# Heavy-lift camera drone

## Why
- Aerial film crews want to fly a full cinema camera and lens, steadied, from an aircraft that two people bring in a van.

## What it must do
- Carry up to 6.8 kg of camera equipment. The usual set weighs 3.9 kg.
- Hover for 12 minutes with the usual set, and land with a fifth of the charge left.
- Hold its height at full payload if any one motor stops.
- Turn the camera endlessly, point it straight down and 40° up, and keep it level while the aircraft leans 40°.
- Show no landing gear in a level picture, at any heading.
- Take upright landings of 2.5 g at full payload.
- Let the pilot tell nose from tail at a distance.
- Let the camera mount stand by itself on the ground while the camera is fitted.

## Size and mass
- In flight, everything lies within a 2.2 m circle.
- Take-off mass of 40 kg at most, at full payload.
- Comes apart by hand into pieces no longer than 1 m.

## What it must fit
- Camera body 124 mm wide, and 152 mm high over its two mounting faces. Each face has two 1/4-20 threads, 35 mm apart.
- Lens rods of 15 mm, 60 mm apart and 85 mm below the lens axis.

## Conditions
- Outdoors in dry air, up to 40 °C. No flying in rain.

## Volume, cost and making
- 30 aircraft a year.
- Parts and labour of about €20,000 each, without camera and lens.
- The maker is a metalworking shop with a small assembly team. It doesn't lay up composites, and this volume won't pay for moulds.

---

## What 6.8 kg of camera asks for

I start from a take-off mass of 31 kg with the usual camera. In aluminium I expect nearer 34 to 35 kg, so at full payload I allow 38 kg, or 373 N. Three cases size the structure:

- one motor stopped at 373 N of weight;
- a 2.5 g landing, 932 N over two legs;
- a proof load of 400 N on one motor plate, 2.9 times what a pair of rotors can pull.

## Eight rotors on four arms

Four single rotors are simplest, but one stopped motor brings the aircraft down. Eight in a flat ring survive that and hover on less power. The raised legs, 142 mm wide over their tubes, then need a gap between two discs. With 546 mm propellers an even ring grows to 2.34 m, over the limit. With the tips 20 mm apart it fits in 2.03 m, but the legs lie in the downwash. Any ring of eight, even or not, also has eight arm joints to pay for.

So each of four arms carries two motors back to back, 700 mm from the middle. The circle is 2 × (700 + 273) = 1,946 mm. The price is that each lower rotor works in the upper one's wash.

I estimate 550 N from all eight at 6,200 rpm. With one stopped, its pod and the opposite one give half: 275 + 137 = 412 N against 373 N. Hover at 31 kg takes 5,500 W, so each motor gives 5,500 × 0.88 / 8 / 471 rad/s = 1.3 N·m, of 2.5 rated.

## Arms that come off by hand

A round arm would need a key against twisting. An octagonal tube, 36 × 46 × 1.5 mm, locates itself. A milled spigot reaches 75 mm into the arm, whose root is slit. Two thumb screws draw the halves onto the spigot's bevels, which takes out the play. Their holes are staggered, so an arm can't be locked upside down. A blind plug in the spigot's nose parts the wiring.

The proof load bends the hub's stub most just outside its outer clamp: 400 N × 427 mm / 2,280 mm³ = 75 MPa, well under the yield of 6061-T6. Two 2 mm plates of 7075-T6, 58 mm apart, hold all six stubs.

A carbon frame would save about 3 kg. The shop doesn't laminate, and bought-in carbon works against the cost aim, so the frame is aluminium.

## Legs out of the picture

Fixed legs would cross the picture as the camera turns, so both sides swing up 87°. A servo straight on the pivot fails: a landing puts 466 N at 79 mm, or 37 N·m, on each leg, and the servo peaks at 5. Instead a 15 mm crank and a link pass 3° over dead centre onto stop pins at both ends, and the servo holds nothing.

In mid-stroke the rated 2 N·m gives 133 N in the link, and 3.0 N·m at the leg. The leg's own weight asks about 1.7 N·m at most. On landing the link carries 37 N·m / 22 mm = 1.7 kN to the middle of a 12 mm rod, whose sockets are 120 mm apart between centres. That bends it to about 300 MPa, hence alloy steel 42CrMo4.

## A steady camera that can turn for ever

Geared axes would bring backlash into the picture. Each axis therefore has a frameless motor without gears, and the camera is balanced by sliding clamps. With 6.8 kg set 10 mm off, tilt needs 0.67 N·m. Its two motors give 0.84 together. A slip ring frees pan. Roll stops at 47° each way, and tilt at 92° down and 47° up. The controller stays 2° short of each.

One bent tube, 30 × 2 mm, carries the camera from behind. It is 6061-T4, which bends as sold. I estimate 52 MPa at 2.5 g against a yield of 110.

The mount hangs from a plate that rests on eight rubber dampers. They work in compression, and the plate is wider than the opening below it, so torn rubber can't drop the camera. A cam lever and a sprung latch release the mount, which stands on three feet of its own. With the legs down, these feet hang 89 mm above the ground.

## Feeding eight motors

At 22 V a motor at full throttle would draw about 116 A. At 44.4 V it draws 58 A, within its 70 A contacts and 80 A controller. Its 60 A fuse has only 2 A in hand, and less in heat, so its holding time must be worked out, and a larger one fitted if need be. Four bought packs of 20 Ah make two strings of two. The strings have no fuse, as one that opened would overload the other and could drop the aircraft. A short in them has nothing to stop it yet, so other protection must be found.

AWG10 feeds are soldered into a central board and run through the stubs. The controllers lie against the arm walls, which the downwash cools. The camera mount has its own packs, and its bus runs through the hollow roll and tilt shafts. Red lamps under the front arms and green under the rear show the heading.

## Thirty a year in a metal shop

- Thin plates are laser-cut from 7075 sheet, so they are flat and bolt to posts and clamps.
- Arms, stubs and leg booms share one octagonal profile, sawn and then milled where needed.
- Clamps, housings and motor plates are milled from 6061; round pieces are turned.
- Covers, wire holders and the inlet bridge are printed in PA12, without moulds.
- Stators, magnets, bearings, propellers, servos, speed controllers and radios are bought.

## Building and servicing it

Each arm is built aside, with its controllers first and then its motors. The lower plate takes the power board, avionics and wired stubs, whose feeds are soldered from above before the upper plate closes the hub. Arms and legs then push on. The camera mount is built outward from the camera, hung, latched and balanced. Packs and propellers go on last. An arm or leg changes with two thumb screws.

## Check against the brief

The model doesn't yet have the new leg linkage, shorter control case, roll lock and short-circuit protection that this text calls for, nor the larger fuses, propellers, power board and pack plugs that sums or tests may ask for.

- **6.8 kg payload:** to be tested. Estimated thrust is 1.5 times the weight.
- **12 minutes:** to be tested. As built in aluminium, hover takes about 140 A, so twelve minutes take 140 A × 0.2 h / 0.8 = 35 Ah. Packs of 16 Ah would give only 32 Ah × 0.8 / 140 A = 11 minutes. Those of 20 Ah give 40 Ah × 0.8 / 140 A = 13.7. At full payload and 160 A it is 12, and heavier rotor losses would shorten both. The 5 Ah over are for those losses and a 35 kg build, and a timed hover must show that they are enough. Denser cells keep each pack at 1.95 kg. They cost more, and must still give 235 A for seconds.
- **One motor stopped:** to be tested. The estimate leaves a tenth in hand, but air at 40 °C, 8% thinner than at 15 °C, would take most of it. Thrust in that heat is still to be calculated, and the propellers enlarged if it falls short.
- **Camera movement:** met in a level hover. Endless pan, 90° down, 45° up, 45° of roll each way, enough to stay level at a 40° lean. The margin is thin with the camera balanced fully to the rear: it then passes 3 mm under the mount's control case, which must become shorter.
- **Clear level picture:** missed with wide lenses. The ends of the raised skids lie about 22° above the lens, so in a level hover the picture is clear up to 40° in height. A lean toward the view brings them lower. The link clears the legs' pivot pin by only 1 mm, so before release a new linkage must swing them higher, by an angle to be worked out: how wide a lens, and how steep a lean, does the buyer need clear?
- **2.5 g landing:** to be tested. A landing on one leg first is harsher, and the rod's stress in it is yet to be worked out.
- **Nose and tail:** to be tested in sunlight. The lamps differ in colour.
- **Mount stands alone:** met, on three feet, with the camera held level as it goes in. The tilt axis, which bears it, lies 175 mm behind the front feet and 270 mm ahead of the rear one. Roll has no brake, and past about 15° an aerial touches the ground, so a roll lock, not in the model yet, must be added.
- **2.2 m circle:** met, 1.95 m.
- **40 kg:** to be weighed. The estimate is 38 kg.
- **Pieces under 1 m, by hand:** met. The hub is the longest, 0.83 m across its spigots.
- **Camera and rods:** met, with 152 mm between the plates, 186 mm between the clamps, slots for both screws, and rods 60 mm apart, 85 mm below the lens axis.
- **40 °C, dry:** to be tested. The power board bears all eight motors at full throttle only for seconds, and the motors aren't sealed. The flight controller therefore cuts the total current ahead of overheating, and before the first flight its limit is set to what tests show the board and the pack plugs can carry. That slows long climbs, but must still cover a landing at full payload with a stopped motor; if it can't, board and plugs must grow first.
- **Cost:** not costed. Aluminium, four arms, one shared profile and printed covers serve it.

design.py (build123d, millimetres) builds the pieces and their assembly, and ends with product, the parts list, where each made piece names the folder of its shop programs. Its other words: bodies: what moves as one, the first standing still; joins: how the copies of a body hold; joints: a tree, each at 0 in the pose drawn; stops: copies that meet at the end of a range; loops: pins that close a linkage; order: each copy with the way it comes from, and how far; show: about six seconds of the product at work; yearly: how many are made in a year; spec: the ratings, loads, sizes and flows of such a product; drives: what moves each axis; tools: tool points with their payload; balances: it walks, flies, swims or balances; harnesses: wires and cables with their ends, holds and runs, cut to length; tolerances: datums, sizes and fits that matter, by piece. Part 1 of 4:

FILE: design.py
"""Heavy-lift coaxial X8 camera drone with retracting legs and a three-axis gimbal."""

import math
from collections import defaultdict
from contextlib import contextmanager
from types import SimpleNamespace

from build123d import *


# ---- Hub. Heights count from the arms' centre plane.
HUB_HEIGHT = 583.6  # over the feet of the gimbal's stand
HALF_GAP, PLATE_T = 29, 2
PLATE_Z = HALF_GAP + PLATE_T
HUB_QUARTER = [(210, 30), (186, 40), (170, 82), (218, 176), (176, 218), (92, 171)]
LOBE_WINDOW = [(198, -33), (254, -24), (254, 24), (198, 33)]
STANDOFFS = [(x, y) for x in (-60, 60) for y in (-164, 164)]
SIDE_HOLES = [(x, y) for x in (-138, 138) for y in (-78, 78)]
AIR_HOLES = [(0, 0)] + [(i * x, j * y) for x, y in ((33, 61), (71, 21)) for i in (-1, 1) for j in (-1, 1)]
WHIPS, WHIP_L, STUB_L = [(-186, -127), (153, -103)], 110, 86
SWITCH_AT = (-75, 140)
PLUG_Y, PACK_SOCKETS, OUTLET_R, OUTLET_OFFSET, GEAR_SOCKET_X = 128, (-25.5, -8.5, 8.5, 25.5), 78, 17, 74.5  # sockets of the power board
FEED_HOLE, FEED_PITCH = 3.4, 9  # plated holes for a speed controller's two AWG10 feeds
PACK_PLUGS, PACK_PITCH, PACK_HOLE = (-42, -14, 14, 42), 11, 5
INLET_SIZE, INLET_DROP, INLET_RISE, INLET_EAR, INLET_SCREW, INLET_PITCH, PACK_PLUG_H = (13, 27), 10, 12, 2.5, 17.5, 13, 28
PACK_CONTACT, PLUG_NOSE, PLUG_NOSE_L, PLUG_PLAY = 8, (11, 25), 11, 0.2  # QS8: the pack's live side has the shrouded sockets
BRIDGE_SIZE, BRIDGE_Z, BRIDGE_T = (114, 44), 40, 8
BRIDGE_SCREWS = [(x, PLUG_Y + y) for x in (-53.5, 53.5) for y in (-14, 14)]
POWER_FLATS, POWER_TONGUE, POWER_END, POWER_T, POWER_LIFT = 170, 70, 156, 2, 6
POWER_HOLES = [(x, y) for x in (-45, 45) for y in (-45, 45)] + [(x, y) for x in (-20, 20) for y in (-78, 104, 150)]
AVIONICS = {"controller": ("Flight controller", 0, -116), "left IMU": ("Inertial unit", -50, -116), "right IMU": ("Inertial unit", 50, -116),
            "receiver": ("Command receiver", -112, -44), "telemetry": ("Telemetry radio", 112, -44), "lamp": ("Status lamp", 0, -166)}
M3_CLEAR, M4_CLEAR, LEAD_IN, GLUE, RETAINED, PRESS, RING_FIT, SLIT = 3.4, 4.5, 0.5, 0.06, 0.04, 0.02, 0.01, 1.5

# ---- Arms. Stations are radii from the hub's middle.
ARM_W, ARM_H, ARM_BEVEL, ARM_CORNER, ARM_WALL = 36, 46, 10, 3.5, 1.5
MOTOR_R, STUB_START, ARM_JOINT, ARM_END = 700, 176, 340, 666
ARM_CLAMPS, POD_CLAMP = (184, 268), 631
CLAMP_T, CLAMP_W, CLAMP_BOLT, CLAMP_GAP, CLAMP_ROOM = 10, 56, 23, 1, 0.3  # a clamp bears on the bevels, and leaves the flats room
SPIGOT_IN, SPIGOT_OUT, SPIGOT_LEAD, SLIDE, RELIEF, BOND = 50, 75, 1.5, 0.1, 0.2, 0.15
SPIGOT_BORE, SPIGOT_WAIST, WAIST_AT = (28, 36, 11), (28, 28, 11), (11, 36)
CONTACT_SIZE, COUPLER_L, PLUG_L, PLUG_AT = (20, 24), 18, 12, SPIGOT_OUT + 0.5
CONTACTS = [(y, z, 6) for y in (5, -5) for z in (-2, 7)] + [(3 * k - 7.5, -8, 1) for k in range(6)]  # y, z and diameter
FLANGE_T, SLEEVE_L, SLEEVE_WALL, SEAM, LOCK_STAGGER, LOCK_LENGTH, LOCK_WASHER = 2, 49, 3, 0.8, 3, 12, 0.6
LOCK_AT = {side: SLEEVE_L / 2 - side * LOCK_STAGGER for side in (1, -1)}  # above and below: an arm can't be locked upside down
VENT_START, VENT_PITCH, VENTS, VENT_SIZE = 449, 14.5, 10, (13, 2.6)
ROOT_SLIT = SLEEVE_L - VENT_SIZE[1] / 2
BLOCK_L, BLOCK_W, BLOCK_SCREW, BLOCK_PIN = 22, 48, 19, 8
BLOCK_AT = ARM_END - BLOCK_L / 2
SEAT_T, SEAT_NOSE, STRUT_W, STRUT_PITCH = 6, 22, 18, 9
LAMP_FIRST, LAMP_PITCH, LAMPS, LAMP_FEED, STRIP_SIZE = 512, 20, 6, 502, (122, 11, 1)
STRIP_AT, BAND_AT, BAND_W = 558, 596, 12
ESC_AT, ESC_SIZE, SLED_SCREWS, ARM_TIE, PHASE_PLUG = 590, (70, 11, 24), (446, 490), 466, (684, 0, 7)
PHASE_BULLETS = {"pitch": 7, "mm2": 4, "amps": 55}  # gilded 5 mm bullets with solder cups
HEAT_PAD, HEAT_PAD_FITTED = (68, 22, 1), 0.8
ESC_Y = ARM_W / 2 - ARM_WALL - HEAT_PAD_FITTED - ESC_SIZE[1] / 2

# ---- Rotor motors. Heights count from the motor's foot.
MOTOR_D, FOOT_PCD, FOOT_T, RING_WALL = 80, 35, 7, 1.5
RING_Z, BELL_Z, PROP_Z = (11, 40), 35, 52
RIM_Z = (BELL_Z + RING_Z[1]) / 2
HOT_FIT, RIM_FIT = 0.02, 0.06  # N7: the bearings stay tight in the base to 95 C; the flux ring tightens as it warms
STATOR_D, STATOR_H, STATOR_Z, TOWER_D, SLOTS, POLES, AIR_GAP, COIL = 72, 15, 14, 26, 24, 28, 0.4, 4.5
ROTOR_BEARING, ROTOR_BEARING_Z, LEAD_R = (10, 22, 6), (5, 28), 29
PROP_HUB, PROP_HUB_D, PROP_SCREWS, PROP_PLATE, SHANK_END = 10, 32, 23, 3, 50
# Blade rows: radius, chord, angle, thickness, shift toward the trailing edge
BLADE = [(12, 18, 0, 8, 0), (30, 15, 6, 8, 0), (48, 16, 16, 7.5, 0), (66, 30, 24, 6, 5), (88, 47, 23, 5.2, 11), (115, 51, 19, 4.6, 12),
         (150, 46, 15, 4, 10), (190, 34, 12, 3.2, 6), (230, 19, 10, 2.2, 2), (258, 9, 9, 1.4, -1), (273, 3, 8, 0.8, -2)]

# ---- Packs, masts, rails
PACK_SIZE, PACK_X, PACK_Y = (65, 190, 76), (-153.5, -53.5, 53.5, 153.5), 3
STRAP_Y, STRAP_W, PAD_T, POST_H, TRAY_SIZE = (-40, 40), 20, 2, 25, (400, 200)
POSTS = [(x, y) for x in (-103.5, 0, 103.5) for y in (-75, 5, 85) if (x, y) != (0, 5)]
MASTS, MAST_D, MAST_L, MAST_FOOT, MAST_SOCKET = [(x, -162) for x in (-105, 0, 105)], 4, 142, 30, 15
MAST_FEEDS = [(-88, -152), (17, -152), (88, -152)]
TRAY_Z, PUCK_Z = PLATE_Z + POST_H + PLATE_T, PLATE_Z + MAST_FOOT - MAST_SOCKET + MAST_L + 3
RAIL_D, RAIL_L, RAIL_X, RAIL_Z, HANGER_Y, RIDER_Y, RIDER_DROP, HANGER_SCREW = 12, 390, 78, -65, 125, 70, 8, 10

# ---- Retracts. Points are (x, z) of the right side.
BOOM_START, BOOM_JOINT, BOOM_END, BOOM_CLAMPS, GEAR_CLAMPS = 132, 216, 374, (140, 204), (310, 360)
GEAR_X, GEAR_L, ROOF_T, CHEEK_Y, CHEEK_T, CHEEK_LOW, CHEEK_SCREWS = 334, 66, 8, 39, 6, -83, (316, 330, 350)
STRAP_T, STRAP_BOLT, STRAP_EAR, STRAP_REACH = 2.5, 26.2, 7, 30.5
STRAP_GAP = 0.25  # the screws draw a strap tight round the boom until its ears seat on the saddle
ROOF_Z = -HALF_GAP - ROOF_T
PIVOT, PIN_D, KEEPER_R, KEEPER_ANGLE = (350, -104), 8, 7.3, 25
PIN_FIT = PIN_D - 2 * PRESS  # the pin is 8 f7 for wrapped bushes to ISO 3547, and is pressed into sockets reamed 5/16 inch
BOX_DEPTH, BOX_WALL, BOX_TOP, BOX_LOW, BOX_SCREWS = 39, 1.6, -32, (-94, -76), [(310, -86), (359.5, -73)]  # its floor rises from inboard to outboard
GUARD_T, GUARD_SCREWS, GUARD_WINDOW, LEAD_Z = 1, (-44, -78), (30, 14), -44
CRANK_AT, CRANK_R, LINK_L, ROD_AT, OVER_CENTRE = (324, -60), 15, 54.5, (-8.5, -21.5), 3
CRANK_D, CRANK_END, CRANK_WEB, FORK_W, FORK_FLOOR, WEB_W, CRANK_BACK, STOP_D, STOP_L = 12, 36.3, 11.9, 7.8, 10.8, 15, 17, 4, 16
THROW_D, ROD_D, LINK_T, SPLINE_D, SPLINE_ROOT, SPLINE_TEETH = 8, 12, 7.5, 5.9, 5.3, 25  # 25-tooth servo spline
LINK_W, LINK_EYES, SPLINE_L, STOP_FIT = 13, (THROW_D + 0.07, ROD_D + 0.06), 8, STOP_D - 0.01
PILLOW_Y, PILLOW_T, PILLOW_SCREWS = 17, 8, (320, 340)
SERVO_SCREWS = [(GEAR_X + x, CRANK_AT[1] + z) for x in (-24, 24) for z in (-5, 5)]  # standard servo, 48 x 10
LEG_D, LEG_Y, LEG_L, LEG_DROP, SKID_L = 22, 60, 560, 18, 596
SKID_CAP_D = 26
NOSE_D, SOCKET_W, SOCKET_FLOOR, SOCKET_NECK, SOCKET_END, TEE_FLOOR, TEE_END, NOSE_SLIT, COLLAR_W, COLLAR_SCREW = 26, 27.8, 4, 12, 42, 14, 46, 17, 10, 19
PIN_L, ROD_L = 2 * LEG_Y + SOCKET_W, 2 * LEG_Y + 20

# ---- Isolator and gimbal. Stations are taken with the camera looking along -y.
DAMPERS, DAMPER_R, DAMPER_H, FLOAT_T = 8, 50, 12, 2
FRAME_Z = RAIL_Z + RIDER_DROP + FLOAT_T
RECEIVER_D, RECEIVER_H, RECEIVER_PCD, STUD_D, STUD_H, CATCH_Z = 42, 40, 29, 30, 18, 8
RECEIVER_Z = FRAME_Z + DAMPER_H - RECEIVER_H
BAND_H, BAND_ROOT, LEVER_Y, LEVER_EAR, LATCH_Y, KEY_R, KEY_OUT = 17, -3, -29, 8, 27, 11, 4
ROLL_RANGE, TILT_RANGE, BUFFER_D, BUFFER_L, ROLL_STOP_R, ROLL_STOP_Z, TILT_STOP_R, STOP_PLAY, TRACK_DEPTH = 47, (-47, 92), 7, 6, 24, 4, 18, 0.3, 4.5
PAN, ROLL = 12, 1
PAN_Z, ROLL_Y, TILT_X, TILT_Y, TILT_Z = -104, 214, 117, -45, -398
SHAFT_OUT, HUB_GAP, HUB_D, LIP = 22, 2, 34, 2
DRIVER_D, DRIVER_HOLE, DRIVER_LIFT, DRIVER_SCREW, BUS_R, COVER_H, COVER_T, BOARD_T = 50, 10, 4, 20.5, 20, 12, 1.5, 1.6
PHASE_R, PHASE_ANGLE, PHASE_PITCH, MAGNET_SIZE = 21, 38, 2.2, (15, 30, 3)
SENSOR_R = 14  # the encoder chip lies in 45 to 60 mT
SPRING_ROOM, SPRING_T = 0.7, 0.4  # pressed flat, the wave spring stops the shaft short of the axis board
SHIELD_SCREWS = (65, 115, 245, 295)
PAN_ARM_D, PAN_ARM_WALL, PAN_ARM_BEND, ROLL_ARM_D, CAGE_D = 30, 2, 125, 20, 18
TILT_BEVEL, TAIL_ROOT = 4, 32
BEAM_Y, BEAM_T, BEAM_PCD, BEAM_BEVEL = 168, 16, 42, 2
PAN_TRIM, TILT_TRIM, BEAM_PINCH, BEAM_SLIT, BEAM_SEAT = 12, (-12, 30), 120, 2.6, 9  # balance: travel of the roll arms each way, and of the camera
BEAM_POCKET, BEAM_RIM, BEAM_WALL, BEAM_DUCT, BEAM_OUTLET, BEAM_ROOT = (22, 90), 3, 2, 8, 78, 102
BEAM_LID_T, BEAM_LID_X, BEAM_LID_SCREWS = 1.5, 99, [(x, y) for x in (-94.5, 94.5) for y in (-11, 11)]
CAGE_X, CAGE_Z, CAGE_TOP, UPRIGHT_TOP, CAGE_OFFSET, CLAMP_WALL, CLAMP_EAR, PLUG_HEAD = 104, 106, 98, 124, 22, 2.5, 9, 1.5
KNUCKLE_R, KNUCKLE_W, KNUCKLE_SCREW, KNUCKLE_EAR, EAR_T, TUBE_END = 11, 16, 14.5, 18, 10, 9
SADDLE_H, SADDLE_SCREWS, SLIDE_T = 18, [(x, y) for x in (-13, 13) for y in (-18, 18)], 8
CAMERA_SCREWS, LENS_Z, ROD_X, ROD_DROP = (45, 80), 7, 30, 85  # 15 mm lightweight rod standard: 60 apart, 85 under the lens axis
STAND_D, BAR_D, BAR_Y, BAR_Z, BAR_X, FOOT_Z = 16, 25, -129, -167, 163, -HUB_HEIGHT
STAND_L, STAND_SPLAY, STAND_RAKE, ELBOW_R, ELBOW_FLOOR, ELBOW_END, ELBOW_SCREWS = 446.7, 19, 12.5, 15.6, 16, 44, (23, 37)
ELBOW_SEAMS, ELBOW_SEAM_D = [(z, z + 1.1) for z in (14, 29.5)], 30.2
DECK_SCREWS, CONTROL_Y, CONTROL_SIZE, CONTROL_EARS = [(55, -13), (55, 13), (-52, 0)], 42, (44, 20, 82), 24  # the case ends above the camera's sweep at full trim
MAIN_SIZE, MAIN_HOLES, MAIN_Y = (36, 76), [(x, y) for x in (-14, 14) for y in (-34, 34)], 11
CELL_SIZE, CELL_X, CELL_Y, CELL_Z = (46, 92, 32), 93, -19, -166
DOVETAIL, DOVETAIL_Y, DOCK_Y, DOCK_H, DOCK_PLAY, BARB = (4, 10, 14.6), -54, (-38, 31), 24, 0.2, 0.8  # the packs' rails: depth, neck and foot
# Sections of the pan head: height over the deck's underside, and the corners of the right half from front to rear
HEAD_RIM = [(44, -60), (62, -42), (62, 32), (34, 66)]
SHELL = [(0, HEAD_RIM), (-24, [(38, -55), (60, -36), (60, 28), (31, 56)]), (-35, [(28, -42), (46, -26), (44, 24), (28, 49)]), (-42, [(16, -24), (33, -12), (32, 22), (20, 46)])]
COWL = [(2, HEAD_RIM), (20, [(38, -56), (58, -37), (58, 29), (32, 60)]), (51.6, [(20, -44), (42, -22), (42, 22), (24, 45)])]
HEAD_WALL, HEAD_SCREWS, HEAD_NOTCH = 1.4, [(x, y) for x in (-53, 53) for y in (-30, 21)], (44, 51)
AERIAL_Y, AERIAL_OUT, AERIAL_DROP = 48, 44, 22
LENS_BOX_Y, VIDEO_Y, VIDEO_SIZE = -135, 62, (76, 104, 22)
FOCUS_Y, SLIP_Z, SLIP_D, SLIP_OUT = -44, 24, 7.4, 2
# Boxes on the cage's lower bar: sizes, and their middles from the tilt axis
IMU_SIZE, IMU_AT = (30, 22, 22), (-13, 23, -109)
SPLITTER_SIZE, SPLITTER_AT, OUTLET_PITCH, OUTLET_SIZE, OUTLET_IN, SPLITTER_SCREWS = (62, 17, 20), (19, -22, -119), 19, (15, 14), 5, (9.5, 25)
REMOTE_SIZE, REMOTE_AT = (18, 14, 24), (110, 35, -114)
CLIP_W, CLIP_WALL, CLIP_EAR, SHELF_T, SHELF_X, HOLDER_X = 12, 2.5, 3, 2, 60, 86


def drive_size(stator, stack, coil, rim, gap_d, bore, bearing, way, pin, tails, tail_wall=3, taper=(2.5, 2.5)):
    """Sizes of a gimbal drive; z counts from the housing's output face. tails: side, tube, its height, reach, and the tail's span in z."""
    stack_z = LIP + bearing[2] + 1 + coil
    shield_z = stack_z + stack + coil + 1
    return SimpleNamespace(stator=stator, stack=stack, coil=coil, rim=rim, gap_d=gap_d, bore=bore, bearing=bearing, way=way, pin=pin, tails=tails, tail_wall=tail_wall, taper=taper,
                           stack_z=stack_z, shield_z=shield_z, length=shield_z + bearing[2] + LIP, d=stator + 6, floor=stator / 2 + 4, peg=tails[0][3] - 9,
                           lead_r=(stator / 2 - rim + gap_d / 2 + 1.3) / 2)


LARGE = drive_size(70, 18, 5, 2, 51, 40, (20, 32, 7), 12.5, 9, [(1, PAN_ARM_D, 24, 72, (0, 48)), (-1, STAND_D, 11, 62, (0, 48))])
SMALL = drive_size(50, 14, 3, 1.6, 35, 26, (15, 24, 5), 10, TILT_X - CAGE_X, [(1, ROLL_ARM_D, 18, 54, (5, 31))], 2.8, (4.4, 5.5))
SIDE_X = TILT_X + SMALL.tails[0][2]
UPRIGHT_Y = ROLL_Y + LARGE.tails[0][2]
DECK_Z = PAN_Z - LARGE.length - PLATE_T
PAN_ARM_Z, STUB_Z = PAN_Z - LARGE.tails[0][2], PAN_Z - LARGE.tails[1][2]


# ---- Geometry of the retract linkage
def polar(r, angle, about=(0, 0)):
    return about[0] + r * math.cos(math.radians(angle)), about[1] + r * math.sin(math.radians(angle))


def heading(a, b):
    return math.degrees(math.atan2(b[1] - a[1], b[0] - a[0]))


def corner_angle(a, b, opposite):
    return math.degrees(math.acos((a * a + b * b - opposite * opposite) / (2 * a * b)))


ROCKER, SPAN = math.hypot(*ROD_AT), math.dist(PIVOT, CRANK_AT)
STRETCHED = polar(CRANK_R, OVER_CENTRE)[0] + math.sqrt(LINK_L ** 2 - polar(CRANK_R, OVER_CENTRE)[1] ** 2)
ROD_ANGLE = heading(PIVOT, CRANK_AT) + corner_angle(SPAN, ROCKER, STRETCHED)
LEG_RISE = ROD_ANGLE - heading((0, 0), ROD_AT) % 360
ROD = polar(ROCKER, ROD_ANGLE, PIVOT)
LEG_SWING = ROD_ANGLE - heading(PIVOT, CRANK_AT) - corner_angle(SPAN, ROCKER, LINK_L - CRANK_R)
CRANK_UP = heading(CRANK_AT, ROD) + OVER_CENTRE  # at both ends the crank lies past dead centre on a stop
CRANK_DOWN = heading(CRANK_AT, polar(ROCKER, ROD_ANGLE - LEG_SWING, PIVOT)) - 180 - OVER_CENTRE
CRANK_PIN = polar(CRANK_R, CRANK_UP, CRANK_AT)
STOPS_AT = [polar((WEB_W + STOP_D) / 2, CRANK_UP + 90, polar(11, CRANK_UP, CRANK_AT)), polar(CRANK_BACK + STOP_D / 2, CRANK_DOWN - 90, polar(6, CRANK_DOWN, CRANK_AT))]
STROKE = round(CRANK_UP - CRANK_DOWN, 1)
ROLL_BUFFERS = [polar(ROLL_STOP_R, 90 + side * (ROLL_RANGE + math.degrees(math.asin((BUFFER_D + STOP_D) / 2 / ROLL_STOP_R)))) for side in (-1, 1)]

# ---- Features. These work on the part that is being built.
LOW = (Align.CENTER, Align.CENTER, Align.MIN)
CUT = Mode.SUBTRACT
UP, DOWN, RIGHT, LEFT, BACK, FRONT = (0, 0, 1), (0, 0, -1), (1, 0, 0), (-1, 0, 0), (0, 1, 0), (0, -1, 0)


def facing(at, way, x=None):
    """A place whose z axis points along way."""
    return Plane(at, x_dir=x, z_dir=way).location


def boss(d, at, way, height, mode=Mode.ADD):
    with Locations(facing(at, way)):
        Cylinder(d / 2, height, align=LOW, mode=mode)


def drill(d, at, way, depth):
    boss(d, at, way, depth, CUT)


def seat(d, at, way, depth):
    """A bore with a lead-in at its mouth."""
    drill(d, at, way, depth)
    with Locations(facing(at, way)):
        Cone(d / 2 + LEAD_IN, d / 2 - LEAD_IN, 2 * LEAD_IN, align=LOW, mode=CUT)


def block(xs, ys, zs, mode=Mode.ADD):
    with Locations((sum(xs) / 2, sum(ys) / 2, sum(zs) / 2)):
        Box(abs(xs[1] - xs[0]), abs(ys[1] - ys[0]), abs(zs[1] - zs[0]), mode=mode)


def holes(d, points):
    with Locations(*points):
        Circle(d / 2, mode=CUT)


def outline(points, radius=0):
    """A sketch through corner points, with rounded corners."""
    with BuildSketch() as sketch:
        turning = sum(a[0] * b[1] - a[1] * b[0] for a, b in zip(points, points[1:] + points[:1]))
        Polygon(*(points if turning > 0 else points[::-1]), align=None)
        if radius:
            fillet(sketch.vertices(), radius)
    return sketch.sketch


def lathe(*points):
    """Revolves the half section (radius, z) about z."""
    revolve(Plane.XZ * outline(list(points)), Axis.Z)


def wrap(*circles):
    """The outline that a band takes round circles (x, y, radius), given anticlockwise."""
    normals = [heading(a, b) - math.degrees(math.acos((a[2] - b[2]) / math.dist(a[:2], b[:2]))) for a, b in zip(circles, circles[1:] + circles[:1])]
    with BuildSketch() as sketch:
        with BuildLine():
            for k, (a, b) in enumerate(zip(circles, circles[1:] + circles[:1])):
                CenterArc(a[:2], a[2], normals[k - 1], (normals[k] - normals[k - 1]) % 360)
                Line(polar(a[2], normals[k], a), polar(b[2], normals[k], b))
        make_face()
    return sketch.sketch


def octagon(grow=0.0, relief=0.0):
    """The arm's section, grown all round; relief sets the four flats back, so that only the bevels bear."""
    w, h, bevel = ARM_W / 2 + grow - relief, ARM_H / 2 + grow - relief, ARM_BEVEL + grow * (2 - math.sqrt(2)) - 2 * relief
    half = [(w - bevel, -h), (w, bevel - h), (w, h - bevel), (w - bevel, h)]
    return outline(half + [(-x, -y) for x, y in half], max(ARM_CORNER + grow, 1))


def octagon_tube(start, end, outer=0.0, inner=-ARM_WALL):
    extrude(Plane.YZ.offset(start) * (octagon(outer) - octagon(inner)), end - start, dir=RIGHT)


def tube(d, bore, length):
    with BuildPart() as part:
        Cylinder(d / 2, length, align=LOW)
        if bore:
            Cylinder(bore / 2, length, align=LOW, mode=CUT)
    return part.part


def case(length, width, height, corner, edge=0.8):
    """A box on z = 0 with rounded corners and broken edges."""
    with BuildPart() as part:
        with BuildSketch():
            RectangleRounded(length, width, corner)
        extrude(amount=height)
        chamfer(part.edges().filter_by(Plane.XY), edge)
    return part.part


# Pods: name, bearing of the arm, lamp colour, hand of the upper propeller (1 is anticlockwise), angles of the upper and lower propeller
PODS = [("front left", 225, "Red", 1, 8, 90), ("front right", 315, "Red", -1, -26, 84),
        ("rear right", 45, "Green", 1, 144, 31), ("rear left", 135, "Green", -1, 53, 100)]
HUB_CLAMPS = [(pod[1], r) for pod in PODS for r in ARM_CLAMPS] + [(angle, r) for angle in (0, 180) for r in BOOM_CLAMPS]
HUB_BOLTS = [polar(side * CLAMP_BOLT, angle + 90, polar(r, angle)) for angle, r in HUB_CLAMPS for side in (-1, 1)]
CRADLE_SCREWS = [polar(r, angle) for angle, r in HUB_CLAMPS]
CORNERS = [(i, j) for i in (-1, 1) for j in (-1, 1)]
DAMPER_AT = [polar(DAMPER_R, (k + 0.5) * 360 / DAMPERS) for k in range(DAMPERS)]


def bolt_circle(d):
    return [polar(d / 2, 45 + 90 * k) for k in range(4)]


# ======== Hub
def hub_outline():
    half = HUB_QUARTER + [(-x, y) for x, y in reversed(HUB_QUARTER)]
    with BuildSketch() as sketch:
        Polygon(*half, *[(-x, -y) for x, y in half], align=None)
        for (x, y), radius in zip(HUB_QUARTER, (4, 20, 50, 5, 5, 110)):
            fillet([v for v in sketch.vertices() if math.dist((abs(v.X), abs(v.Y)), (x, y)) < 0.1], radius)
        window = outline(LOBE_WINDOW, 5)
        with PolarLocations(0, 4, 45):
            add(window, mode=CUT)
        holes(M4_CLEAR, HUB_BOLTS)
        holes(M3_CLEAR, STANDOFFS)
    return sketch.sketch


def make_lower_plate():
    with BuildPart() as part:
        with BuildSketch():
            add(hub_outline())
            holes(32, SIDE_HOLES)
            holes(20, AIR_HOLES)
            holes(6.5, WHIPS)  # SMA bulkhead, 1/4-36
            holes(M3_CLEAR, POWER_HOLES + CRADLE_SCREWS + BRIDGE_SCREWS + [(i * RAIL_X + k * HANGER_SCREW, j * HANGER_Y) for i, j in CORNERS for k in (-1, 1)])
        extrude(amount=PLATE_T)
    return part.part


def make_upper_plate():
    with BuildPart() as part:
        with BuildSketch():
            add(hub_outline())
            holes(M3_CLEAR, POSTS + MASTS)
            holes(10, MAST_FEEDS)
            holes(6.2, [SWITCH_AT])
            with Locations((0, PLUG_Y)):
                RectangleRounded(BRIDGE_SIZE[0] + 4, BRIDGE_SIZE[1] + 4, 5, mode=CUT)  # way for the pack inlets
            with GridLocations(104, 72, 2, 2):
                RectangleRounded(76, 56, 12, mode=CUT)  # service windows
        extrude(amount=PLATE_T)
    return part.part


def make_tray():
    with BuildPart() as part:
        with BuildSketch():
            with Locations((0, PACK_Y)):
                RectangleRounded(*TRAY_SIZE, 10)
            holes(M3_CLEAR, POSTS)
            with Locations(*[(x + side * (PACK_SIZE[0] / 2 + 1.5), PACK_Y + y) for x in PACK_X for y in STRAP_Y for side in (-1, 1)]):
                SlotOverall(STRAP_W + 6, 5, rotation=90, mode=CUT)
            with Locations(*[(x, PACK_Y + y) for x in PACK_X for y in (-72, 0, 72)]):
                RectangleRounded(40, 36, 8, mode=CUT)
        extrude(amount=PLATE_T)
    return part.part


def pillar(length, depth):
    with BuildPart() as part:
        Cylinder(3.5, length, align=LOW)
        chamfer(part.edges().filter_by(GeomType.CIRCLE), 0.4)
        drill(3, (0, 0, 0), UP, depth)
        drill(3, (0, 0, length), DOWN, depth)
    return part.part


def make_standoff():
    return pillar(2 * HALF_GAP, 9)


def make_tray_post():
    return pillar(POST_H, 8)


def make_clamp_half():
    with BuildPart() as part:
        block((-CLAMP_T / 2, CLAMP_T / 2), (-CLAMP_W / 2, CLAMP_W / 2), (CLAMP_GAP / 2, HALF_GAP))
        extrude(Plane.YZ * octagon(0, -CLAMP_ROOM), CLAMP_T, both=True, mode=CUT)
        for side in (-1, 1):
            drill(M4_CLEAR, (0, side * CLAMP_BOLT, HALF_GAP), DOWN, HALF_GAP)
    return part.part


def make_cradle():
    """A clamp half with a screw of its own, which keeps it on the lower plate while the upper one is off."""
    blank = make_clamp_half()
    with BuildPart() as part:
        add(blank)
        drill(3, (0, 0, HALF_GAP), DOWN, HALF_GAP)
    return part.part


def make_inlet_bridge():  # takes the force of plugging the packs in
    (length, width), under = BRIDGE_SIZE, BRIDGE_Z - BRIDGE_T
    with BuildPart() as part:
        with BuildSketch(Plane.XY.offset(-HALF_GAP)):
            RectangleRounded(length, width, 3)
        extrude(amount=HALF_GAP + BRIDGE_Z)
        block((7 - length / 2, length / 2 - 7), (-width, width), (-HALF_GAP, under), CUT)
        block((-length, length), (-9, 9), (8 - HALF_GAP, under - 6), CUT)
        for x, y in BRIDGE_SCREWS:
            drill(2.3, (x, y - PLUG_Y, -HALF_GAP), UP, 10)
        with BuildSketch(Plane.XY.offset(under)):
            with Locations(*[(x, 0) for x in PACK_PLUGS]):
                Rectangle(INLET_SIZE[0] + 0.6, INLET_SIZE[1] + 0.6)
                with GridLocations(0, 2 * INLET_SCREW, 1, 2):
                    Circle(2.3 / 2)
        extrude(amount=BRIDGE_T, mode=CUT)
    return part.part


def rail_eye(shape, drop):
    """A lug that holds a rail drop under its screwed face, with a set screw opposite."""
    with BuildPart() as part:
        extrude(Plane.XZ * shape, 4, both=True)
        seat(RAIL_D + 0.1, (0, -4, -drop), BACK, 8)
        drill(3, (0, 0, -drop - 11), UP, 8)
        for side in (-1, 1):
            drill(3, (side * HANGER_SCREW, 0, 0), DOWN, 8)
    return part.part


def make_rail_hanger():
    drop = -RAIL_Z - PLATE_Z
    half = [(15, 0), (15, -9), (9, 8 - drop), (10, -drop - 5), (4, -drop - 11)]
    return rail_eye(outline(half + [(-x, z) for x, z in reversed(half)], 1.5) - outline([(-7.5, -6), (7.5, -6), (0, -28)], 2.6), drop)


def make_rail_rider():
    half = [(15, 0), (15, -12), (5, -RIDER_DROP - 11)]
    return rail_eye(outline(half + [(-x, z) for x, z in reversed(half)], 1.5), RIDER_DROP)


def make_rail():
    return tube(RAIL_D, RAIL_D - 3, RAIL_L)


def make_mast_foot():
    with BuildPart() as part:
        lathe((0, 0), (7.5, 0), (8, 0.5), (8, 6), (6.5, 8), (6.5, 18), (4, MAST_FOOT), (0, MAST_FOOT))
        drill(3, (0, 0, 0), UP, 9)
        drill(MAST_D + 0.1, (0, 0, MAST_FOOT), DOWN, MAST_SOCKET)
    return part.part


def make_mast():
    return tube(MAST_D, 0, MAST_L)


def make_mast_seat():
    with BuildPart() as part:
        lathe((0, -9), (3.5, -9), (5, 0), (15, 1), (15.5, 1.5), (15.5, 3), (0, 3))
        drill(MAST_D + 0.1, (0, 0, -9), UP, 9)
    return part.part


# ======== Arms
def lock_holes(joint, d):
    for side, x in LOCK_AT.items():
        drill(d, (joint + x, 0, 0), (0, 0, side), ARM_H)


def split_root(joint):
    """Slits both sides of a tube under its sleeve, so that the lock screws draw its halves onto the spigot's bevels."""
    lock_holes(joint, 5.2)
    with BuildSketch(Plane.XZ) as slit:
        with Locations((joint, 0)):
            SlotCenterToCenter(2 * ROOT_SLIT, VENT_SIZE[1])
    extrude(slit.sketch, ARM_W, both=True, mode=CUT)


def contact_block(start, length, play=0.0, mode=Mode.ADD):
    w, h = (size / 2 + play for size in CONTACT_SIZE)
    block((start, start + length), (-w, w), (-h, h), mode)


def plug_wall(joint):
    """A wall across a tube that holds its plug in front of the spigot."""
    extrude(Plane.YZ.offset(joint + PLUG_AT) * octagon(-ARM_WALL - 0.3), PLUG_L, dir=RIGHT)
    contact_block(joint + PLUG_AT, PLUG_L, BOND, CUT)


def make_arm_stub():
    with BuildPart() as part:
        octagon_tube(STUB_START, ARM_JOINT - FLANGE_T)
    return part.part


VENT_AT = [(VENT_START + (k + 0.2 * side) * VENT_PITCH, side * 5.5, -side * 45) for k in range(VENTS) for side in (-1, 1)]


def make_arm_tube():
    with BuildPart() as part:
        octagon_tube(ARM_JOINT, ARM_END)
        split_root(ARM_JOINT)
        with BuildSketch(Plane.XZ):
            for x, z, angle in VENT_AT:
                with Locations((x, z)):
                    SlotOverall(*VENT_SIZE, rotation=angle)
        extrude(amount=ARM_W, both=True, mode=CUT)
        for side in (-1, 1):
            drill(3.2, (BLOCK_AT, -ARM_W, side * BLOCK_PIN), BACK, 2 * ARM_W)
        for x in SLED_SCREWS:
            drill(3.2, (x, 0, 0), UP, ARM_H)
        drill(8, (LAMP_FEED, 0, 0), DOWN, ARM_H)  # way for the lamp's wires
    return part.part


def make_spigot():
    start = -FLANGE_T - SPIGOT_IN
    with BuildPart() as part:
        extrude(Plane.YZ * octagon(-ARM_WALL - SLIDE, RELIEF), SPIGOT_OUT, dir=RIGHT)
        chamfer(part.edges().group_by(Axis.X)[-1], SPIGOT_LEAD)
        extrude(Plane.YZ * octagon(SLEEVE_WALL), FLANGE_T, dir=LEFT)
        extrude(Plane.YZ.offset(start) * octagon(-ARM_WALL - BOND), SPIGOT_IN, dir=RIGHT)
        for size, (low, high) in ((SPIGOT_BORE, (start, WAIST_AT[0])), (SPIGOT_WAIST, WAIST_AT), (SPIGOT_BORE, (WAIST_AT[1], SPIGOT_OUT))):
            with BuildSketch(Plane.YZ.offset(low)):
                RectangleRounded(*size)
            extrude(amount=high - low, mode=CUT)
        lock_holes(0, 5)
    return part.part


def make_socket_holder():
    width, height, corner = SPIGOT_BORE
    with BuildPart() as part:
        with BuildSketch(Plane.YZ.offset(WAIST_AT[1])):
            RectangleRounded(width - 2 * BOND, height - 2 * BOND, corner - BOND)
        extrude(amount=SPIGOT_OUT - WAIST_AT[1])
        contact_block(0, SPIGOT_OUT, -0.7, CUT)
        contact_block(SPIGOT_OUT - COUPLER_L, COUPLER_L, BOND, CUT)
    return part.part


def make_sleeve_half():
    with BuildPart() as part:
        octagon_tube(-SLEEVE_L / 2, SLEEVE_L / 2, SLEEVE_WALL, BOND)
        split(bisect_by=Plane.XY.offset(SEAM / 2))
        drill(5.2, (-LOCK_STAGGER, 0, 0), UP, ARM_H)
    return part.part


def make_lock_screw():
    with BuildPart() as part:
        lathe((0, -LOCK_LENGTH), (1.9, -LOCK_LENGTH), (2.5, 0.6 - LOCK_LENGTH), (2.5, -1.6), (1.9, -1.6), (1.9, 0), (5, 0), (5, 2),
              (8.5, 2), (9, 2.5), (9, 7.5), (8.5, 8), (0, 8))
    return part.part


def make_pod_block():
    with BuildPart() as part:
        with BuildSketch(Plane.YZ):
            RectangleRounded(BLOCK_W, 2 * HALF_GAP, 1)
            add(octagon(BOND), mode=CUT)
        extrude(amount=BLOCK_L / 2, both=True)
        for i, j in CORNERS:
            drill(4, (0, i * BLOCK_SCREW, j * HALF_GAP), (0, 0, -j), 11)
            drill(3, (0, i * BLOCK_W / 2, j * BLOCK_PIN), (0, -i, 0), 8)
    return part.part


def make_motor_plate():
    root, w = POD_CLAMP - CLAMP_T / 2 - MOTOR_R, CLAMP_W / 2
    with BuildPart() as part:
        with BuildSketch():
            add(outline([(root, -w), (12, -w), (SEAT_NOSE, -15), (SEAT_NOSE, 15), (12, w), (root, w)], 3))
            holes(M4_CLEAR, bolt_circle(FOOT_PCD) + [(x - MOTOR_R, side * y) for x, y in ((POD_CLAMP, CLAMP_BOLT), (BLOCK_AT, BLOCK_SCREW)) for side in (-1, 1)])
            Circle(10, mode=CUT)
            with Locations((-50, 0)):
                RectangleRounded(34, 22, 6, mode=CUT)
        extrude(amount=SEAT_T)
        for i, j in CORNERS:
            drill(3, (i * STRUT_PITCH / 2, j * w, SEAT_T / 2), (0, -j, 0), 8)
    return part.part


STRUT_HOLES = [(i * STRUT_PITCH / 2, j * (HALF_GAP + SEAT_T / 2)) for i, j in CORNERS]


def make_pod_strut():
    with BuildPart() as part:
        with BuildSketch():
            RectangleRounded(STRUT_W, 2 * (HALF_GAP + SEAT_T), 2)
            holes(3.2, STRUT_HOLES)
        extrude(amount=PLATE_T)
    return part.part


def make_controller_sled():  # holds the arm's plug, and the two controllers out against the tube's walls
    top, start, end = ARM_H / 2 - ARM_WALL, ESC_AT - ESC_SIZE[0] / 2, ESC_AT + ESC_SIZE[0] / 2
    back, edge = ESC_Y - ESC_SIZE[1] / 2, ESC_SIZE[2] / 2 + 0.3
    with BuildPart() as part:
        plug_wall(ARM_JOINT)
        block((ARM_JOINT + PLUG_AT, end), (-6, 6), (top - 3, top))
        block((start, end), (-1, 1), (0.4 - top, top))
        for side in (-1, 1):
            block((start, end), (-back, back), (side * (edge - 3), side * edge))
            block((start, end), (-ESC_Y, ESC_Y), (side * edge, side * (edge + 1.5)))
        block(SLED_SCREWS, (-1.5, 1.5), (top - 9, top))
        block((ARM_TIE - 7, ARM_TIE + 7), (-1.5, 1.5), (7, top))
        block((ARM_TIE - 3, ARM_TIE + 3), (-2, 2), (10, 13), CUT)
        for x in SLED_SCREWS:
            boss(7, (x, 0, top), DOWN, 9)
            drill(2.3, (x, 0, top), DOWN, 9)
    return part.part


def make_marker_band():
    with BuildPart() as part:
        octagon_tube(0, BAND_W, BOND + 1.6, BOND)
        block((0, BAND_W), (-6.5, 6.5), (-ARM_H, 0), CUT)
    return part.part


def make_lamp_strip():
    with BuildPart() as part:
        Box(*STRIP_SIZE, align=LOW)
    return part.part


# ======== Rotor motors
def make_motor_base():
    (_, d, w), (low, high) = ROTOR_BEARING, ROTOR_BEARING_Z
    r, tower, top = (d - HOT_FIT) / 2, TOWER_D / 2, high + w
    with BuildPart() as part:
        lathe((r + LEAD_IN, 0), (27, 0), (39, 5), (39, FOOT_T), (tower + 1.5, FOOT_T), (tower + 1.5, STATOR_Z), (tower, STATOR_Z), (tower, top - LEAD_IN),
              (tower - LEAD_IN, top), (r + LEAD_IN, top), (r, top - LEAD_IN), (r, high), (r - 1, high), (r - 1, low + w), (r, low + w), (r, LEAD_IN))
        with BuildSketch():
            with PolarLocations(LEAD_R, 6):
                SlotOverall(23, 11, rotation=90)
        extrude(amount=FOOT_T, mode=CUT)
        for x, y in bolt_circle(FOOT_PCD):
            drill(4, (x, y, 0), UP, FOOT_T)
    return part.part


def make_motor_bell():
    r, bore, low = MOTOR_D / 2, (ROTOR_BEARING[0] - PRESS) / 2, ROTOR_BEARING_Z[1] + ROTOR_BEARING[2]
    rim = r - RING_WALL + RIM_FIT / 2
    with BuildPart() as part:
        lathe((bore, low), (6.5, low), (6.5, BELL_Z), (rim - 0.3, BELL_Z), (rim, BELL_Z + 0.3), (rim, RING_Z[1]), (r, RING_Z[1]), (r, RING_Z[1] + 1), (33, 43), (16, 44),
              (16, PROP_Z - LEAD_IN), (16 - LEAD_IN, PROP_Z), (7.2, PROP_Z), (7.2, PROP_Z - 2), (bore + LEAD_IN, PROP_Z - 2), (bore, PROP_Z - 2 - LEAD_IN))
        with BuildSketch():
            with PolarLocations(26, 6):
                SlotOverall(20, 12, rotation=90)
        extrude(amount=PROP_Z, mode=CUT)
        for side in (-1, 1):
            drill(4, (side * PROP_SCREWS / 2, 0, PROP_Z), DOWN, 11)
    return part.part


def make_flux_ring():
    return tube(MOTOR_D, MOTOR_D - 2 * RING_WALL, RING_Z[1] - RING_Z[0])


def make_motor_shaft():
    r, low, top = ROTOR_BEARING[0] / 2, ROTOR_BEARING_Z[0] + 0.2, PROP_Z + 8
    with BuildPart() as part:
        lathe((0, low), (r - LEAD_IN, low), (r, low + LEAD_IN), (r, PROP_Z - 2), (6.8, PROP_Z - 2), (6.8, PROP_Z - 0.2), (r - 0.03, PROP_Z - 0.2),
              (r - 0.03, top - LEAD_IN), (r - LEAD_IN, top), (0, top))
        drill(4, (0, 0, low), UP, 10)
    return part.part


def make_bearing_sleeve():  # takes the end screw's force past the balls
    return tube(13, ROTOR_BEARING[0] + 0.2, ROTOR_BEARING_Z[1] - ROTOR_BEARING_Z[0] - ROTOR_BEARING[2])


def make_shaft_washer():
    return tube(13, M4_CLEAR, 1.5)


def make_rotor_stator():
    with BuildPart() as part:
        with BuildSketch():
            Circle(STATOR_D / 2)
            Circle((TOWER_D + GLUE) / 2, mode=CUT)
            with PolarLocations(STATOR_D / 2 - 5, SLOTS, 180 / SLOTS):
                Rectangle(14, 2.4, mode=CUT)
        extrude(amount=STATOR_H)
    return part.part


def make_rotor_winding():
    with BuildPart() as part:
        for z in (-COIL, STATOR_H):
            lathe((24, z), (34, z), (34, z + COIL), (24, z + COIL))
        with PolarLocations(LEAD_R, SLOTS, 180 / SLOTS):
            Box(9, 2.2, STATOR_H, align=LOW)
        with Locations((0, 0, -COIL), (0, 0, STATOR_H + COIL)):
            with PolarLocations(LEAD_R, SLOTS, 180 / SLOTS):
                Box(12, 0.8, COIL * 1.4, mode=CUT)
    return part.part


def make_rotor_magnets():
    with BuildPart() as part:
        with BuildSketch():
            Circle(MOTOR_D / 2 - RING_WALL - GLUE / 2)
            Circle(STATOR_D / 2 + AIR_GAP, mode=CUT)
            with PolarLocations(STATOR_D / 2 + AIR_GAP, POLES):
                Rectangle(3.4, 1.2, mode=CUT)
        extrude(amount=STATOR_H)
    return part.part


def propeller(hand):
    """Two blades that lift along +z; hand 1 turns anticlockwise."""
    sections = []
    for radius, chord, angle, thick, shift in BLADE:
        along, up = Vector(0, hand * math.cos(math.radians(angle)), math.sin(math.radians(angle))), Vector(0, -hand * math.sin(math.radians(angle)), math.cos(math.radians(angle)))
        camber = 0.3 if radius > SHANK_END else 0
        middle = Vector(radius, -hand * shift, 0)
        sides = [[middle + along * u * chord + up * v * thick * (camber + side / 2) for u, v in ((0.5, 0), (0.42, 0.62), (0.17, 1), (-0.2, 0.68), (-0.5, 0))] for side in (1, -1)]
        sections.append(Wire([Edge.make_spline(points, parameters=[0, 0.13, 0.37, 0.71, 1]) for points in sides]))
    blade = Solid.make_loft(sections)
    with BuildPart() as part:
        Cylinder(PROP_HUB_D / 2, PROP_HUB, rotation=(0, 0, 90))
        with PolarLocations(0, 2):
            add(blade)
        Hole(ROTOR_BEARING[0] / 2)
        with GridLocations(PROP_SCREWS, 0, 2, 1):
            Hole(2.1)
    return part.part


def make_propeller_plate():
    r = PROP_HUB_D / 2
    with BuildPart() as part:
        lathe((3, 0), (r, 0), (r, PROP_PLATE - LEAD_IN), (r - LEAD_IN, PROP_PLATE), (3, PROP_PLATE))
        for side in (-1, 1):
            drill(M4_CLEAR, (side * PROP_SCREWS / 2, 0, 0), UP, PROP_PLATE)
    return part.part


# ======== Retracts and legs
def make_boom_stub():
    with BuildPart() as part:
        octagon_tube(BOOM_START, BOOM_JOINT - FLANGE_T)
    return part.part


def make_boom():
    with BuildPart() as part:
        octagon_tube(BOOM_JOINT, BOOM_END)
        split_root(BOOM_JOINT)
        drill(10, (GEAR_X, 0, 0), UP, ARM_H)  # way for the servo's lead
    return part.part


def make_boom_cap():
    wall = ARM_W / 2 - ARM_WALL - 0.3
    with BuildPart() as part:
        extrude(Plane.YZ * octagon(), 2, dir=RIGHT)
        octagon_tube(-8, 0, -ARM_WALL - 0.1, -ARM_WALL - 1.7)
        for side in (-1, 1):  # stays to the wall that holds the boom's plug
            block((BOOM_JOINT - BOOM_END + PLUG_AT, 0), (side * (wall - 2), side * wall), (-7, 7))
        plug_wall(BOOM_JOINT - BOOM_END)
        block((BOOM_JOINT - BOOM_END, -10), (-7.5, 7.5), (16, ARM_H), CUT)  # passes the grommet and the servo's lead
    return part.part


def boom_clamp(back):
    """One half of a clamp round the boom, with an ear on each side."""
    with BuildPart() as part:
        with BuildSketch(Plane.YZ) as sketch:
            add(back)
            RectangleRounded(2 * STRAP_REACH, 2 * STRAP_EAR, 1)
            add(octagon(0, -CLAMP_ROOM), mode=CUT)
            split(bisect_by=Plane.ZX.offset(STRAP_GAP / 2))
            if roots := [v for v in sketch.vertices() if math.dist((abs(v.X), v.Y), (ARM_W / 2 + STRAP_T, STRAP_EAR)) < 0.01]:
                fillet(roots, 2.1)
        extrude(amount=CLAMP_T / 2, both=True)
        for side in (-1, 1):
            drill(M4_CLEAR, (0, side * STRAP_BOLT, HALF_GAP), DOWN, HALF_GAP)
    return part.part


def make_boom_strap():
    return boom_clamp(octagon(STRAP_T))


def make_boom_saddle():
    return boom_clamp(outline([(-STRAP_REACH, -HALF_GAP), (STRAP_REACH, -HALF_GAP), (STRAP_REACH, HALF_GAP), (-STRAP_REACH, HALF_GAP)], 1))


def make_gear_roof():
    with BuildPart() as part:
        with BuildSketch(Plane.XY.offset(ROOF_Z)):
            with Locations((GEAR_X, 0)):
                Rectangle(GEAR_L, 2 * CHEEK_Y)
            with Locations((GEAR_X - 1, 0)):
                RectangleRounded(42, 26, 6, mode=CUT)  # room for the crank
            holes(4, [(x, side * STRAP_BOLT) for x in GEAR_CLAMPS for side in (-1, 1)])
            holes(M4_CLEAR, [(x, side * PILLOW_Y) for x in PILLOW_SCREWS for side in (-1, 1)])
        extrude(amount=ROOF_T)
        for x in CHEEK_SCREWS:
            for side in (-1, 1):
                drill(4, (x, side * CHEEK_Y, ROOF_Z + ROOF_T / 2), (0, -side, 0), 13)
    return part.part

def box_floor(x):
    """The height of the servo box's slanting floor."""
    inboard, outboard = BOX_LOW
    return inboard + (outboard - inboard) * ((x - GEAR_X) / GEAR_L + 0.5)


def cheek(servo):
    """Drawn flat: its y is the aircraft's z."""
    x0, x1 = GEAR_X - GEAR_L / 2, GEAR_X + GEAR_L / 2
    px, pz = PIVOT
    with BuildPart() as part:
        with BuildSketch() as sketch:
            Polygon((x0, -HALF_GAP), (x0, box_floor(x0)), (px - 11, box_floor(px - 11)), (px - 11, pz - 11), (px + 11, pz - 11), (x1, CHEEK_LOW), (x1, -HALF_GAP), align=None)
            fillet(sketch.vertices().group_by(Axis.Y)[0], 10)
            fillet([v for v in sketch.vertices() if v.X > x0 + 1 and pz + 10 < v.Y < ROOF_Z], 4.5)
            fillet(sketch.vertices().group_by(Axis.X)[0].sort_by(Axis.Y)[0], 3)
            holes(M4_CLEAR, [(x, ROOF_Z + ROOF_T / 2) for x in CHEEK_SCREWS])
            with Locations((GEAR_X, CRANK_AT[1])):
                RectangleRounded(41, 21, 2.1 if servo else 8, mode=CUT)
            holes(3, SERVO_SCREWS + BOX_SCREWS if servo else BOX_SCREWS)
        extrude(amount=CHEEK_T / 2, both=True)
        for side in (-1, 1):
            for z in GUARD_SCREWS:
                drill(3, (GEAR_X + side * GEAR_L / 2, z, 0), (-side, 0, 0), 7)
            seat(PIN_D + 2, (px, pz, side * CHEEK_T / 2), (0, 0, -side), CHEEK_T)
    return part.part


def make_front_cheek():
    return cheek(True)


def make_rear_cheek():
    return cheek(False)


def guard(low, window=None):
    """Closes the space between the cheeks. Drawn flat: its y is the aircraft's z."""
    face = CHEEK_Y + CHEEK_T
    with BuildPart() as part:
        with BuildSketch():
            add(outline([(-face, low), (face, low), (face, -HALF_GAP), (-face, -HALF_GAP)], 1.5))
            holes(3.2, [(side * (CHEEK_Y + CHEEK_T / 2), z) for side in (-1, 1) for z in GUARD_SCREWS])
            if window:
                with Locations((0, CRANK_AT[1])):
                    RectangleRounded(*window, 3, mode=CUT)
        extrude(amount=GUARD_T)
    return part.part


def make_inner_guard():
    return guard(BOX_LOW[0] + 2, GUARD_WINDOW)


def make_outer_guard():
    return guard(CHEEK_LOW)


def make_crank_pillow():
    x, z = CRANK_AT
    with BuildPart() as part:
        extrude(outline([(x - 11, ROOF_Z), (x - 11, z - 13), (x + 17, z - 13), (x + 25, z + 3), (x + 25, ROOF_Z)], 2), PILLOW_T / 2, both=True)
        for side in (-1, 1):
            seat(CRANK_D + 2, (x, z, side * PILLOW_T / 2), (0, 0, -side), PILLOW_T)
        for at in STOPS_AT:
            drill(STOP_FIT, (*at, PILLOW_T / 2), DOWN, PILLOW_T)
        for at in PILLOW_SCREWS:
            drill(4, (at, ROOF_Z, 0), FRONT, 11)
    return part.part


def spline(over=0.0):
    """Corner points of the servo's serration."""
    return [polar(((SPLINE_ROOT if k % 2 else SPLINE_D) + over) / 2, k * 180 / SPLINE_TEETH) for k in range(2 * SPLINE_TEETH)]


def crank_blank():
    """Both journals and webs in one piece, joined by a back on the side that the link never passes."""
    with BuildPart() as part:
        Cylinder(CRANK_D / 2 - 0.02, 2 * CRANK_END)
        extrude(wrap((0, 0, WEB_W / 2), (CRANK_R, 0, WEB_W / 2), (12, CRANK_BACK - 5, 5), (2, CRANK_BACK - 5, 5)), CRANK_WEB, both=True)
        block((-WEB_W, CRANK_R + WEB_W), (-WEB_W, FORK_FLOOR), (-FORK_W / 2, FORK_W / 2), CUT)
        drill(THROW_D - PRESS, (CRANK_R, 0, -CRANK_WEB), UP, 2 * CRANK_WEB)
        for side in (-1, 1):
            drill(5.2, (0, 0, side * CRANK_END), (0, 0, -side), SPLINE_L + 5)
    return part.part


def make_crank():  # serrated at both ends, to serve left and right
    blank = crank_blank()
    with BuildPart() as part:
        add(blank)
        for z in (-CRANK_END, CRANK_END - SPLINE_L):
            extrude(Plane.XY.offset(z) * outline(spline()), SPLINE_L, dir=UP, mode=CUT)
    return part.part


def make_link():
    with BuildPart() as part:
        with BuildSketch() as sketch:
            Rectangle(LINK_L, LINK_W, align=(Align.MIN, Align.CENTER))  # waisted, to pass the leg's pivot
            for x, radius in ((0, 7.5), (LINK_L, 10)):
                with Locations((x, 0)):
                    Circle(radius)
            fillet([v for v in sketch.vertices() if abs(abs(v.Y) - LINK_W / 2) < 0.01], 8)
        extrude(amount=LINK_T / 2, both=True)
        for x, d in zip((0, LINK_L), LINK_EYES):
            seat(d, (x, 0, LINK_T / 2), DOWN, LINK_T)
    return part.part


def servo_box(hand):
    """Open toward z = 0; its y is the aircraft's z, and outboard is +x for hand 1."""
    inboard, outboard = GEAR_X - GEAR_L / 2, GEAR_X + GEAR_L / 2
    across = lambda x: hand * (x - GEAR_X)
    section = outline([(across(x), z) for x, z in ((inboard, box_floor(inboard)), (outboard, box_floor(outboard)), (outboard, BOX_TOP), (inboard, BOX_TOP))], 3)
    with BuildPart() as part:
        extrude(section, BOX_DEPTH, dir=UP)
        chamfer(part.edges().group_by(Axis.Z)[-1], 1)
        with BuildSketch():
            add(section)
            offset(amount=-BOX_WALL)
        extrude(amount=BOX_DEPTH - 2.2, mode=CUT)
        with BuildSketch(Plane.XY.offset(BOX_DEPTH)):
            with Locations((0, BOX_TOP - 17)):
                RectangleRounded(32, 12, 1.5)
        extrude(amount=-0.8, mode=CUT)
        for x in CHEEK_SCREWS:
            drill(8.5, (across(x), ROOF_Z + ROOF_T / 2, 0), UP, 4.5)
        block((across(inboard), across(inboard + 3)), (LEAD_Z - 4, LEAD_Z + 4), (0, 10), CUT)  # way for the lead
        for x, z in BOX_SCREWS:
            boss(7.4, (across(x), z, 0), UP, BOX_DEPTH - 1)
            drill(M3_CLEAR, (across(x), z, 0), UP, BOX_DEPTH)
    return part.part


KEEPERS = [polar(side * KEEPER_R, KEEPER_ANGLE) for side in (1, -1)]  # two screws whose heads lie over the end of the pivot pin


def make_leg_socket():
    """About the pivot; the leg runs along x."""
    r, shoulder = SOCKET_W / 2, SOCKET_NECK
    low, high = -LEG_DROP - r - 1, -LEG_DROP + r
    with BuildPart() as part:
        extrude(Plane.XZ * wrap((shoulder - 5, KEEPERS[0][1], 5), (0, 0, 7), (*KEEPERS[1], 5), (*ROD_AT, 9), (shoulder - 0.5, low + 0.5, 0.5)), r, both=True)
        extrude(Plane.YZ * wrap((0, -LEG_DROP, r), (0, LEG_DROP, r)), SOCKET_END, both=True, mode=Mode.INTERSECT)
        boss(NOSE_D, (shoulder, 0, -LEG_DROP), RIGHT, SOCKET_END - shoulder)
        seat(LEG_D, (SOCKET_END, 0, -LEG_DROP), LEFT, SOCKET_END - SOCKET_FLOOR)
        block((SOCKET_END - NOSE_SLIT, SOCKET_END), (-SLIT / 2, SLIT / 2), (low, high), CUT)
        for side in (-1, 1):
            for x, z, d in ((0, 0, PIN_FIT), (*ROD_AT, ROD_D)):
                seat(d - PRESS, (x, side * r, z), (0, -side, 0), SOCKET_W)
            for x, z in KEEPERS:
                drill(4, (x, side * r, z), (0, -side, 0), 8.5)
    return part.part


def cross_pin(d, length):
    with BuildPart() as part:
        Cylinder((d + PRESS) / 2, length)
        chamfer(part.edges().filter_by(GeomType.CIRCLE), LEAD_IN)
    return part.part


def make_leg_pin():
    return cross_pin(PIN_FIT, PIN_L)


def make_leg_rod():
    return cross_pin(ROD_D, ROD_L)


def make_leg_tube():
    return tube(LEG_D, LEG_D - 2, LEG_L - TEE_FLOOR - SOCKET_FLOOR)


def make_skid():
    return tube(LEG_D, LEG_D - 2, SKID_L)


def make_skid_tee():
    with BuildPart() as part:
        lathe((0, -13), (8, -13), (14.5, -11.5), (14.5, 18), (NOSE_D / 2, 22), (NOSE_D / 2, TEE_END - 0.3), (NOSE_D / 2 - 0.3, TEE_END), (0, TEE_END))
        seat(LEG_D, (0, 0, TEE_END), DOWN, TEE_END - TEE_FLOOR)
        drill(LEG_D + GLUE, (0, -20, 0), BACK, 40)
        block((-NOSE_D, NOSE_D), (-SLIT / 2, SLIT / 2), (TEE_END - NOSE_SLIT, TEE_END), CUT)
    return part.part


def make_pinch_collar():
    with BuildPart() as part:
        with BuildSketch() as sketch:
            Circle(NOSE_D / 2 + 2.5)
            Rectangle(COLLAR_SCREW + 4.5, 14, align=(Align.MIN, Align.CENTER))
            fillet([v for v in sketch.vertices() if abs(abs(v.Y) - 7) < 0.01 and v.X < COLLAR_SCREW], 3.2)
            Circle(NOSE_D / 2, mode=CUT)
            Rectangle(NOSE_D, 3.2, align=(Align.MIN, Align.CENTER), mode=CUT)
        extrude(amount=COLLAR_W / 2, both=True)
        drill(M3_CLEAR, (COLLAR_SCREW, 0, 0), BACK, 7)
        drill(3, (COLLAR_SCREW, 0, 0), FRONT, 7)
    return part.part


# ======== Isolator and quick release
def make_isolator_frame():
    x, y = RAIL_X + 16, RIDER_Y + 7
    half = [(62, 30), (x, y - 16), (x, y), (x - 32, y), (28, 62)]
    half += [(-a, b) for a, b in reversed(half)]
    with BuildPart() as part:
        with BuildSketch():
            add(outline(half + [(-a, -b) for a, b in half], 5))
            Circle(36, mode=CUT)
            holes(M4_CLEAR, DAMPER_AT)
            holes(M3_CLEAR, [(i * RAIL_X + k * HANGER_SCREW, j * RIDER_Y) for i, j in CORNERS for k in (-1, 1)])
        extrude(amount=FLOAT_T)
    return part.part


def make_floating_plate():
    with BuildPart() as part:
        with BuildSketch():
            Circle(DAMPER_R + 9)
            Circle(8, mode=CUT)
            holes(M4_CLEAR, DAMPER_AT + bolt_circle(RECEIVER_PCD))
            holes(16, [polar(35, 90 * k) for k in range(4)])
        extrude(amount=FLOAT_T)
    return part.part


def make_release_socket():
    """A slit band that the cam lever draws round the stud, a boss for the latch, and a dowel that clocks the stud."""
    r, nose = RECEIVER_D / 2, LEVER_Y - 7
    with BuildPart() as part:
        with BuildSketch() as band:
            Circle(r)
            with Locations((0, (nose + LATCH_Y) / 2)):
                Rectangle(2 * LEVER_EAR, LATCH_Y - nose)
            fillet([v for v in band.vertices() if abs(abs(v.X) - LEVER_EAR) < 0.01 and abs(v.Y) < r], 5.2)
        extrude(amount=BAND_H)
        Cylinder(r, RECEIVER_H, align=LOW)
        drill(14, (0, 0, 0), UP, RECEIVER_H)
        seat(STUD_D, (0, 0, 0), UP, BAND_H + SLIT)
        block((-r, r), (nose, BAND_ROOT), (BAND_H, BAND_H + SLIT), CUT)
        block((-SLIT / 2, SLIT / 2), (nose, 0), (0, BAND_H), CUT)
        drill(5.5, (0, LEVER_Y, CATCH_Z), RIGHT, LEVER_EAR)
        drill(5, (0, LEVER_Y, CATCH_Z), LEFT, LEVER_EAR)
        drill(10, (0, 0, CATCH_Z), BACK, LATCH_Y)
        drill(STOP_FIT, (0, KEY_R, 0), UP, RECEIVER_H)
        for x, y in bolt_circle(RECEIVER_PCD):
            drill(4, (x, y, RECEIVER_H), DOWN, 9)
    return part.part


def shaft_socket():
    """At z = 0: the seat for a large drive's shaft, with two tapped holes for its cross screws."""
    seat(LARGE.bearing[0] + RETAINED, (0, 0, 0), UP, SHAFT_OUT - HUB_GAP)
    drill(4, (-HUB_D, 0, LARGE.pin - HUB_GAP), RIGHT, 2 * HUB_D)


STUD_NECK = RECEIVER_Z - PAN_Z - HUB_GAP
CATCH_GROOVE = (STUD_NECK + CATCH_Z - 2.6, STUD_NECK + CATCH_Z + 2.6, STUD_D - 6)


def make_release_stud():
    r, top, (low, high, root) = STUD_D / 2 - 0.03, STUD_NECK + STUD_H, CATCH_GROOVE
    with BuildPart() as part:
        lathe((7, 0), (HUB_D / 2 - LEAD_IN, 0), (HUB_D / 2, LEAD_IN), (HUB_D / 2, STUD_NECK), (r, STUD_NECK), (r, low), (root / 2, low), (root / 2, high), (r, high),
              (r, top - 1), (r - 1, top), (7, top))
        shaft_socket()
        drill(STOP_D + 0.1, (0, KEY_R, top), DOWN, KEY_OUT + 0.5)
    return part.part
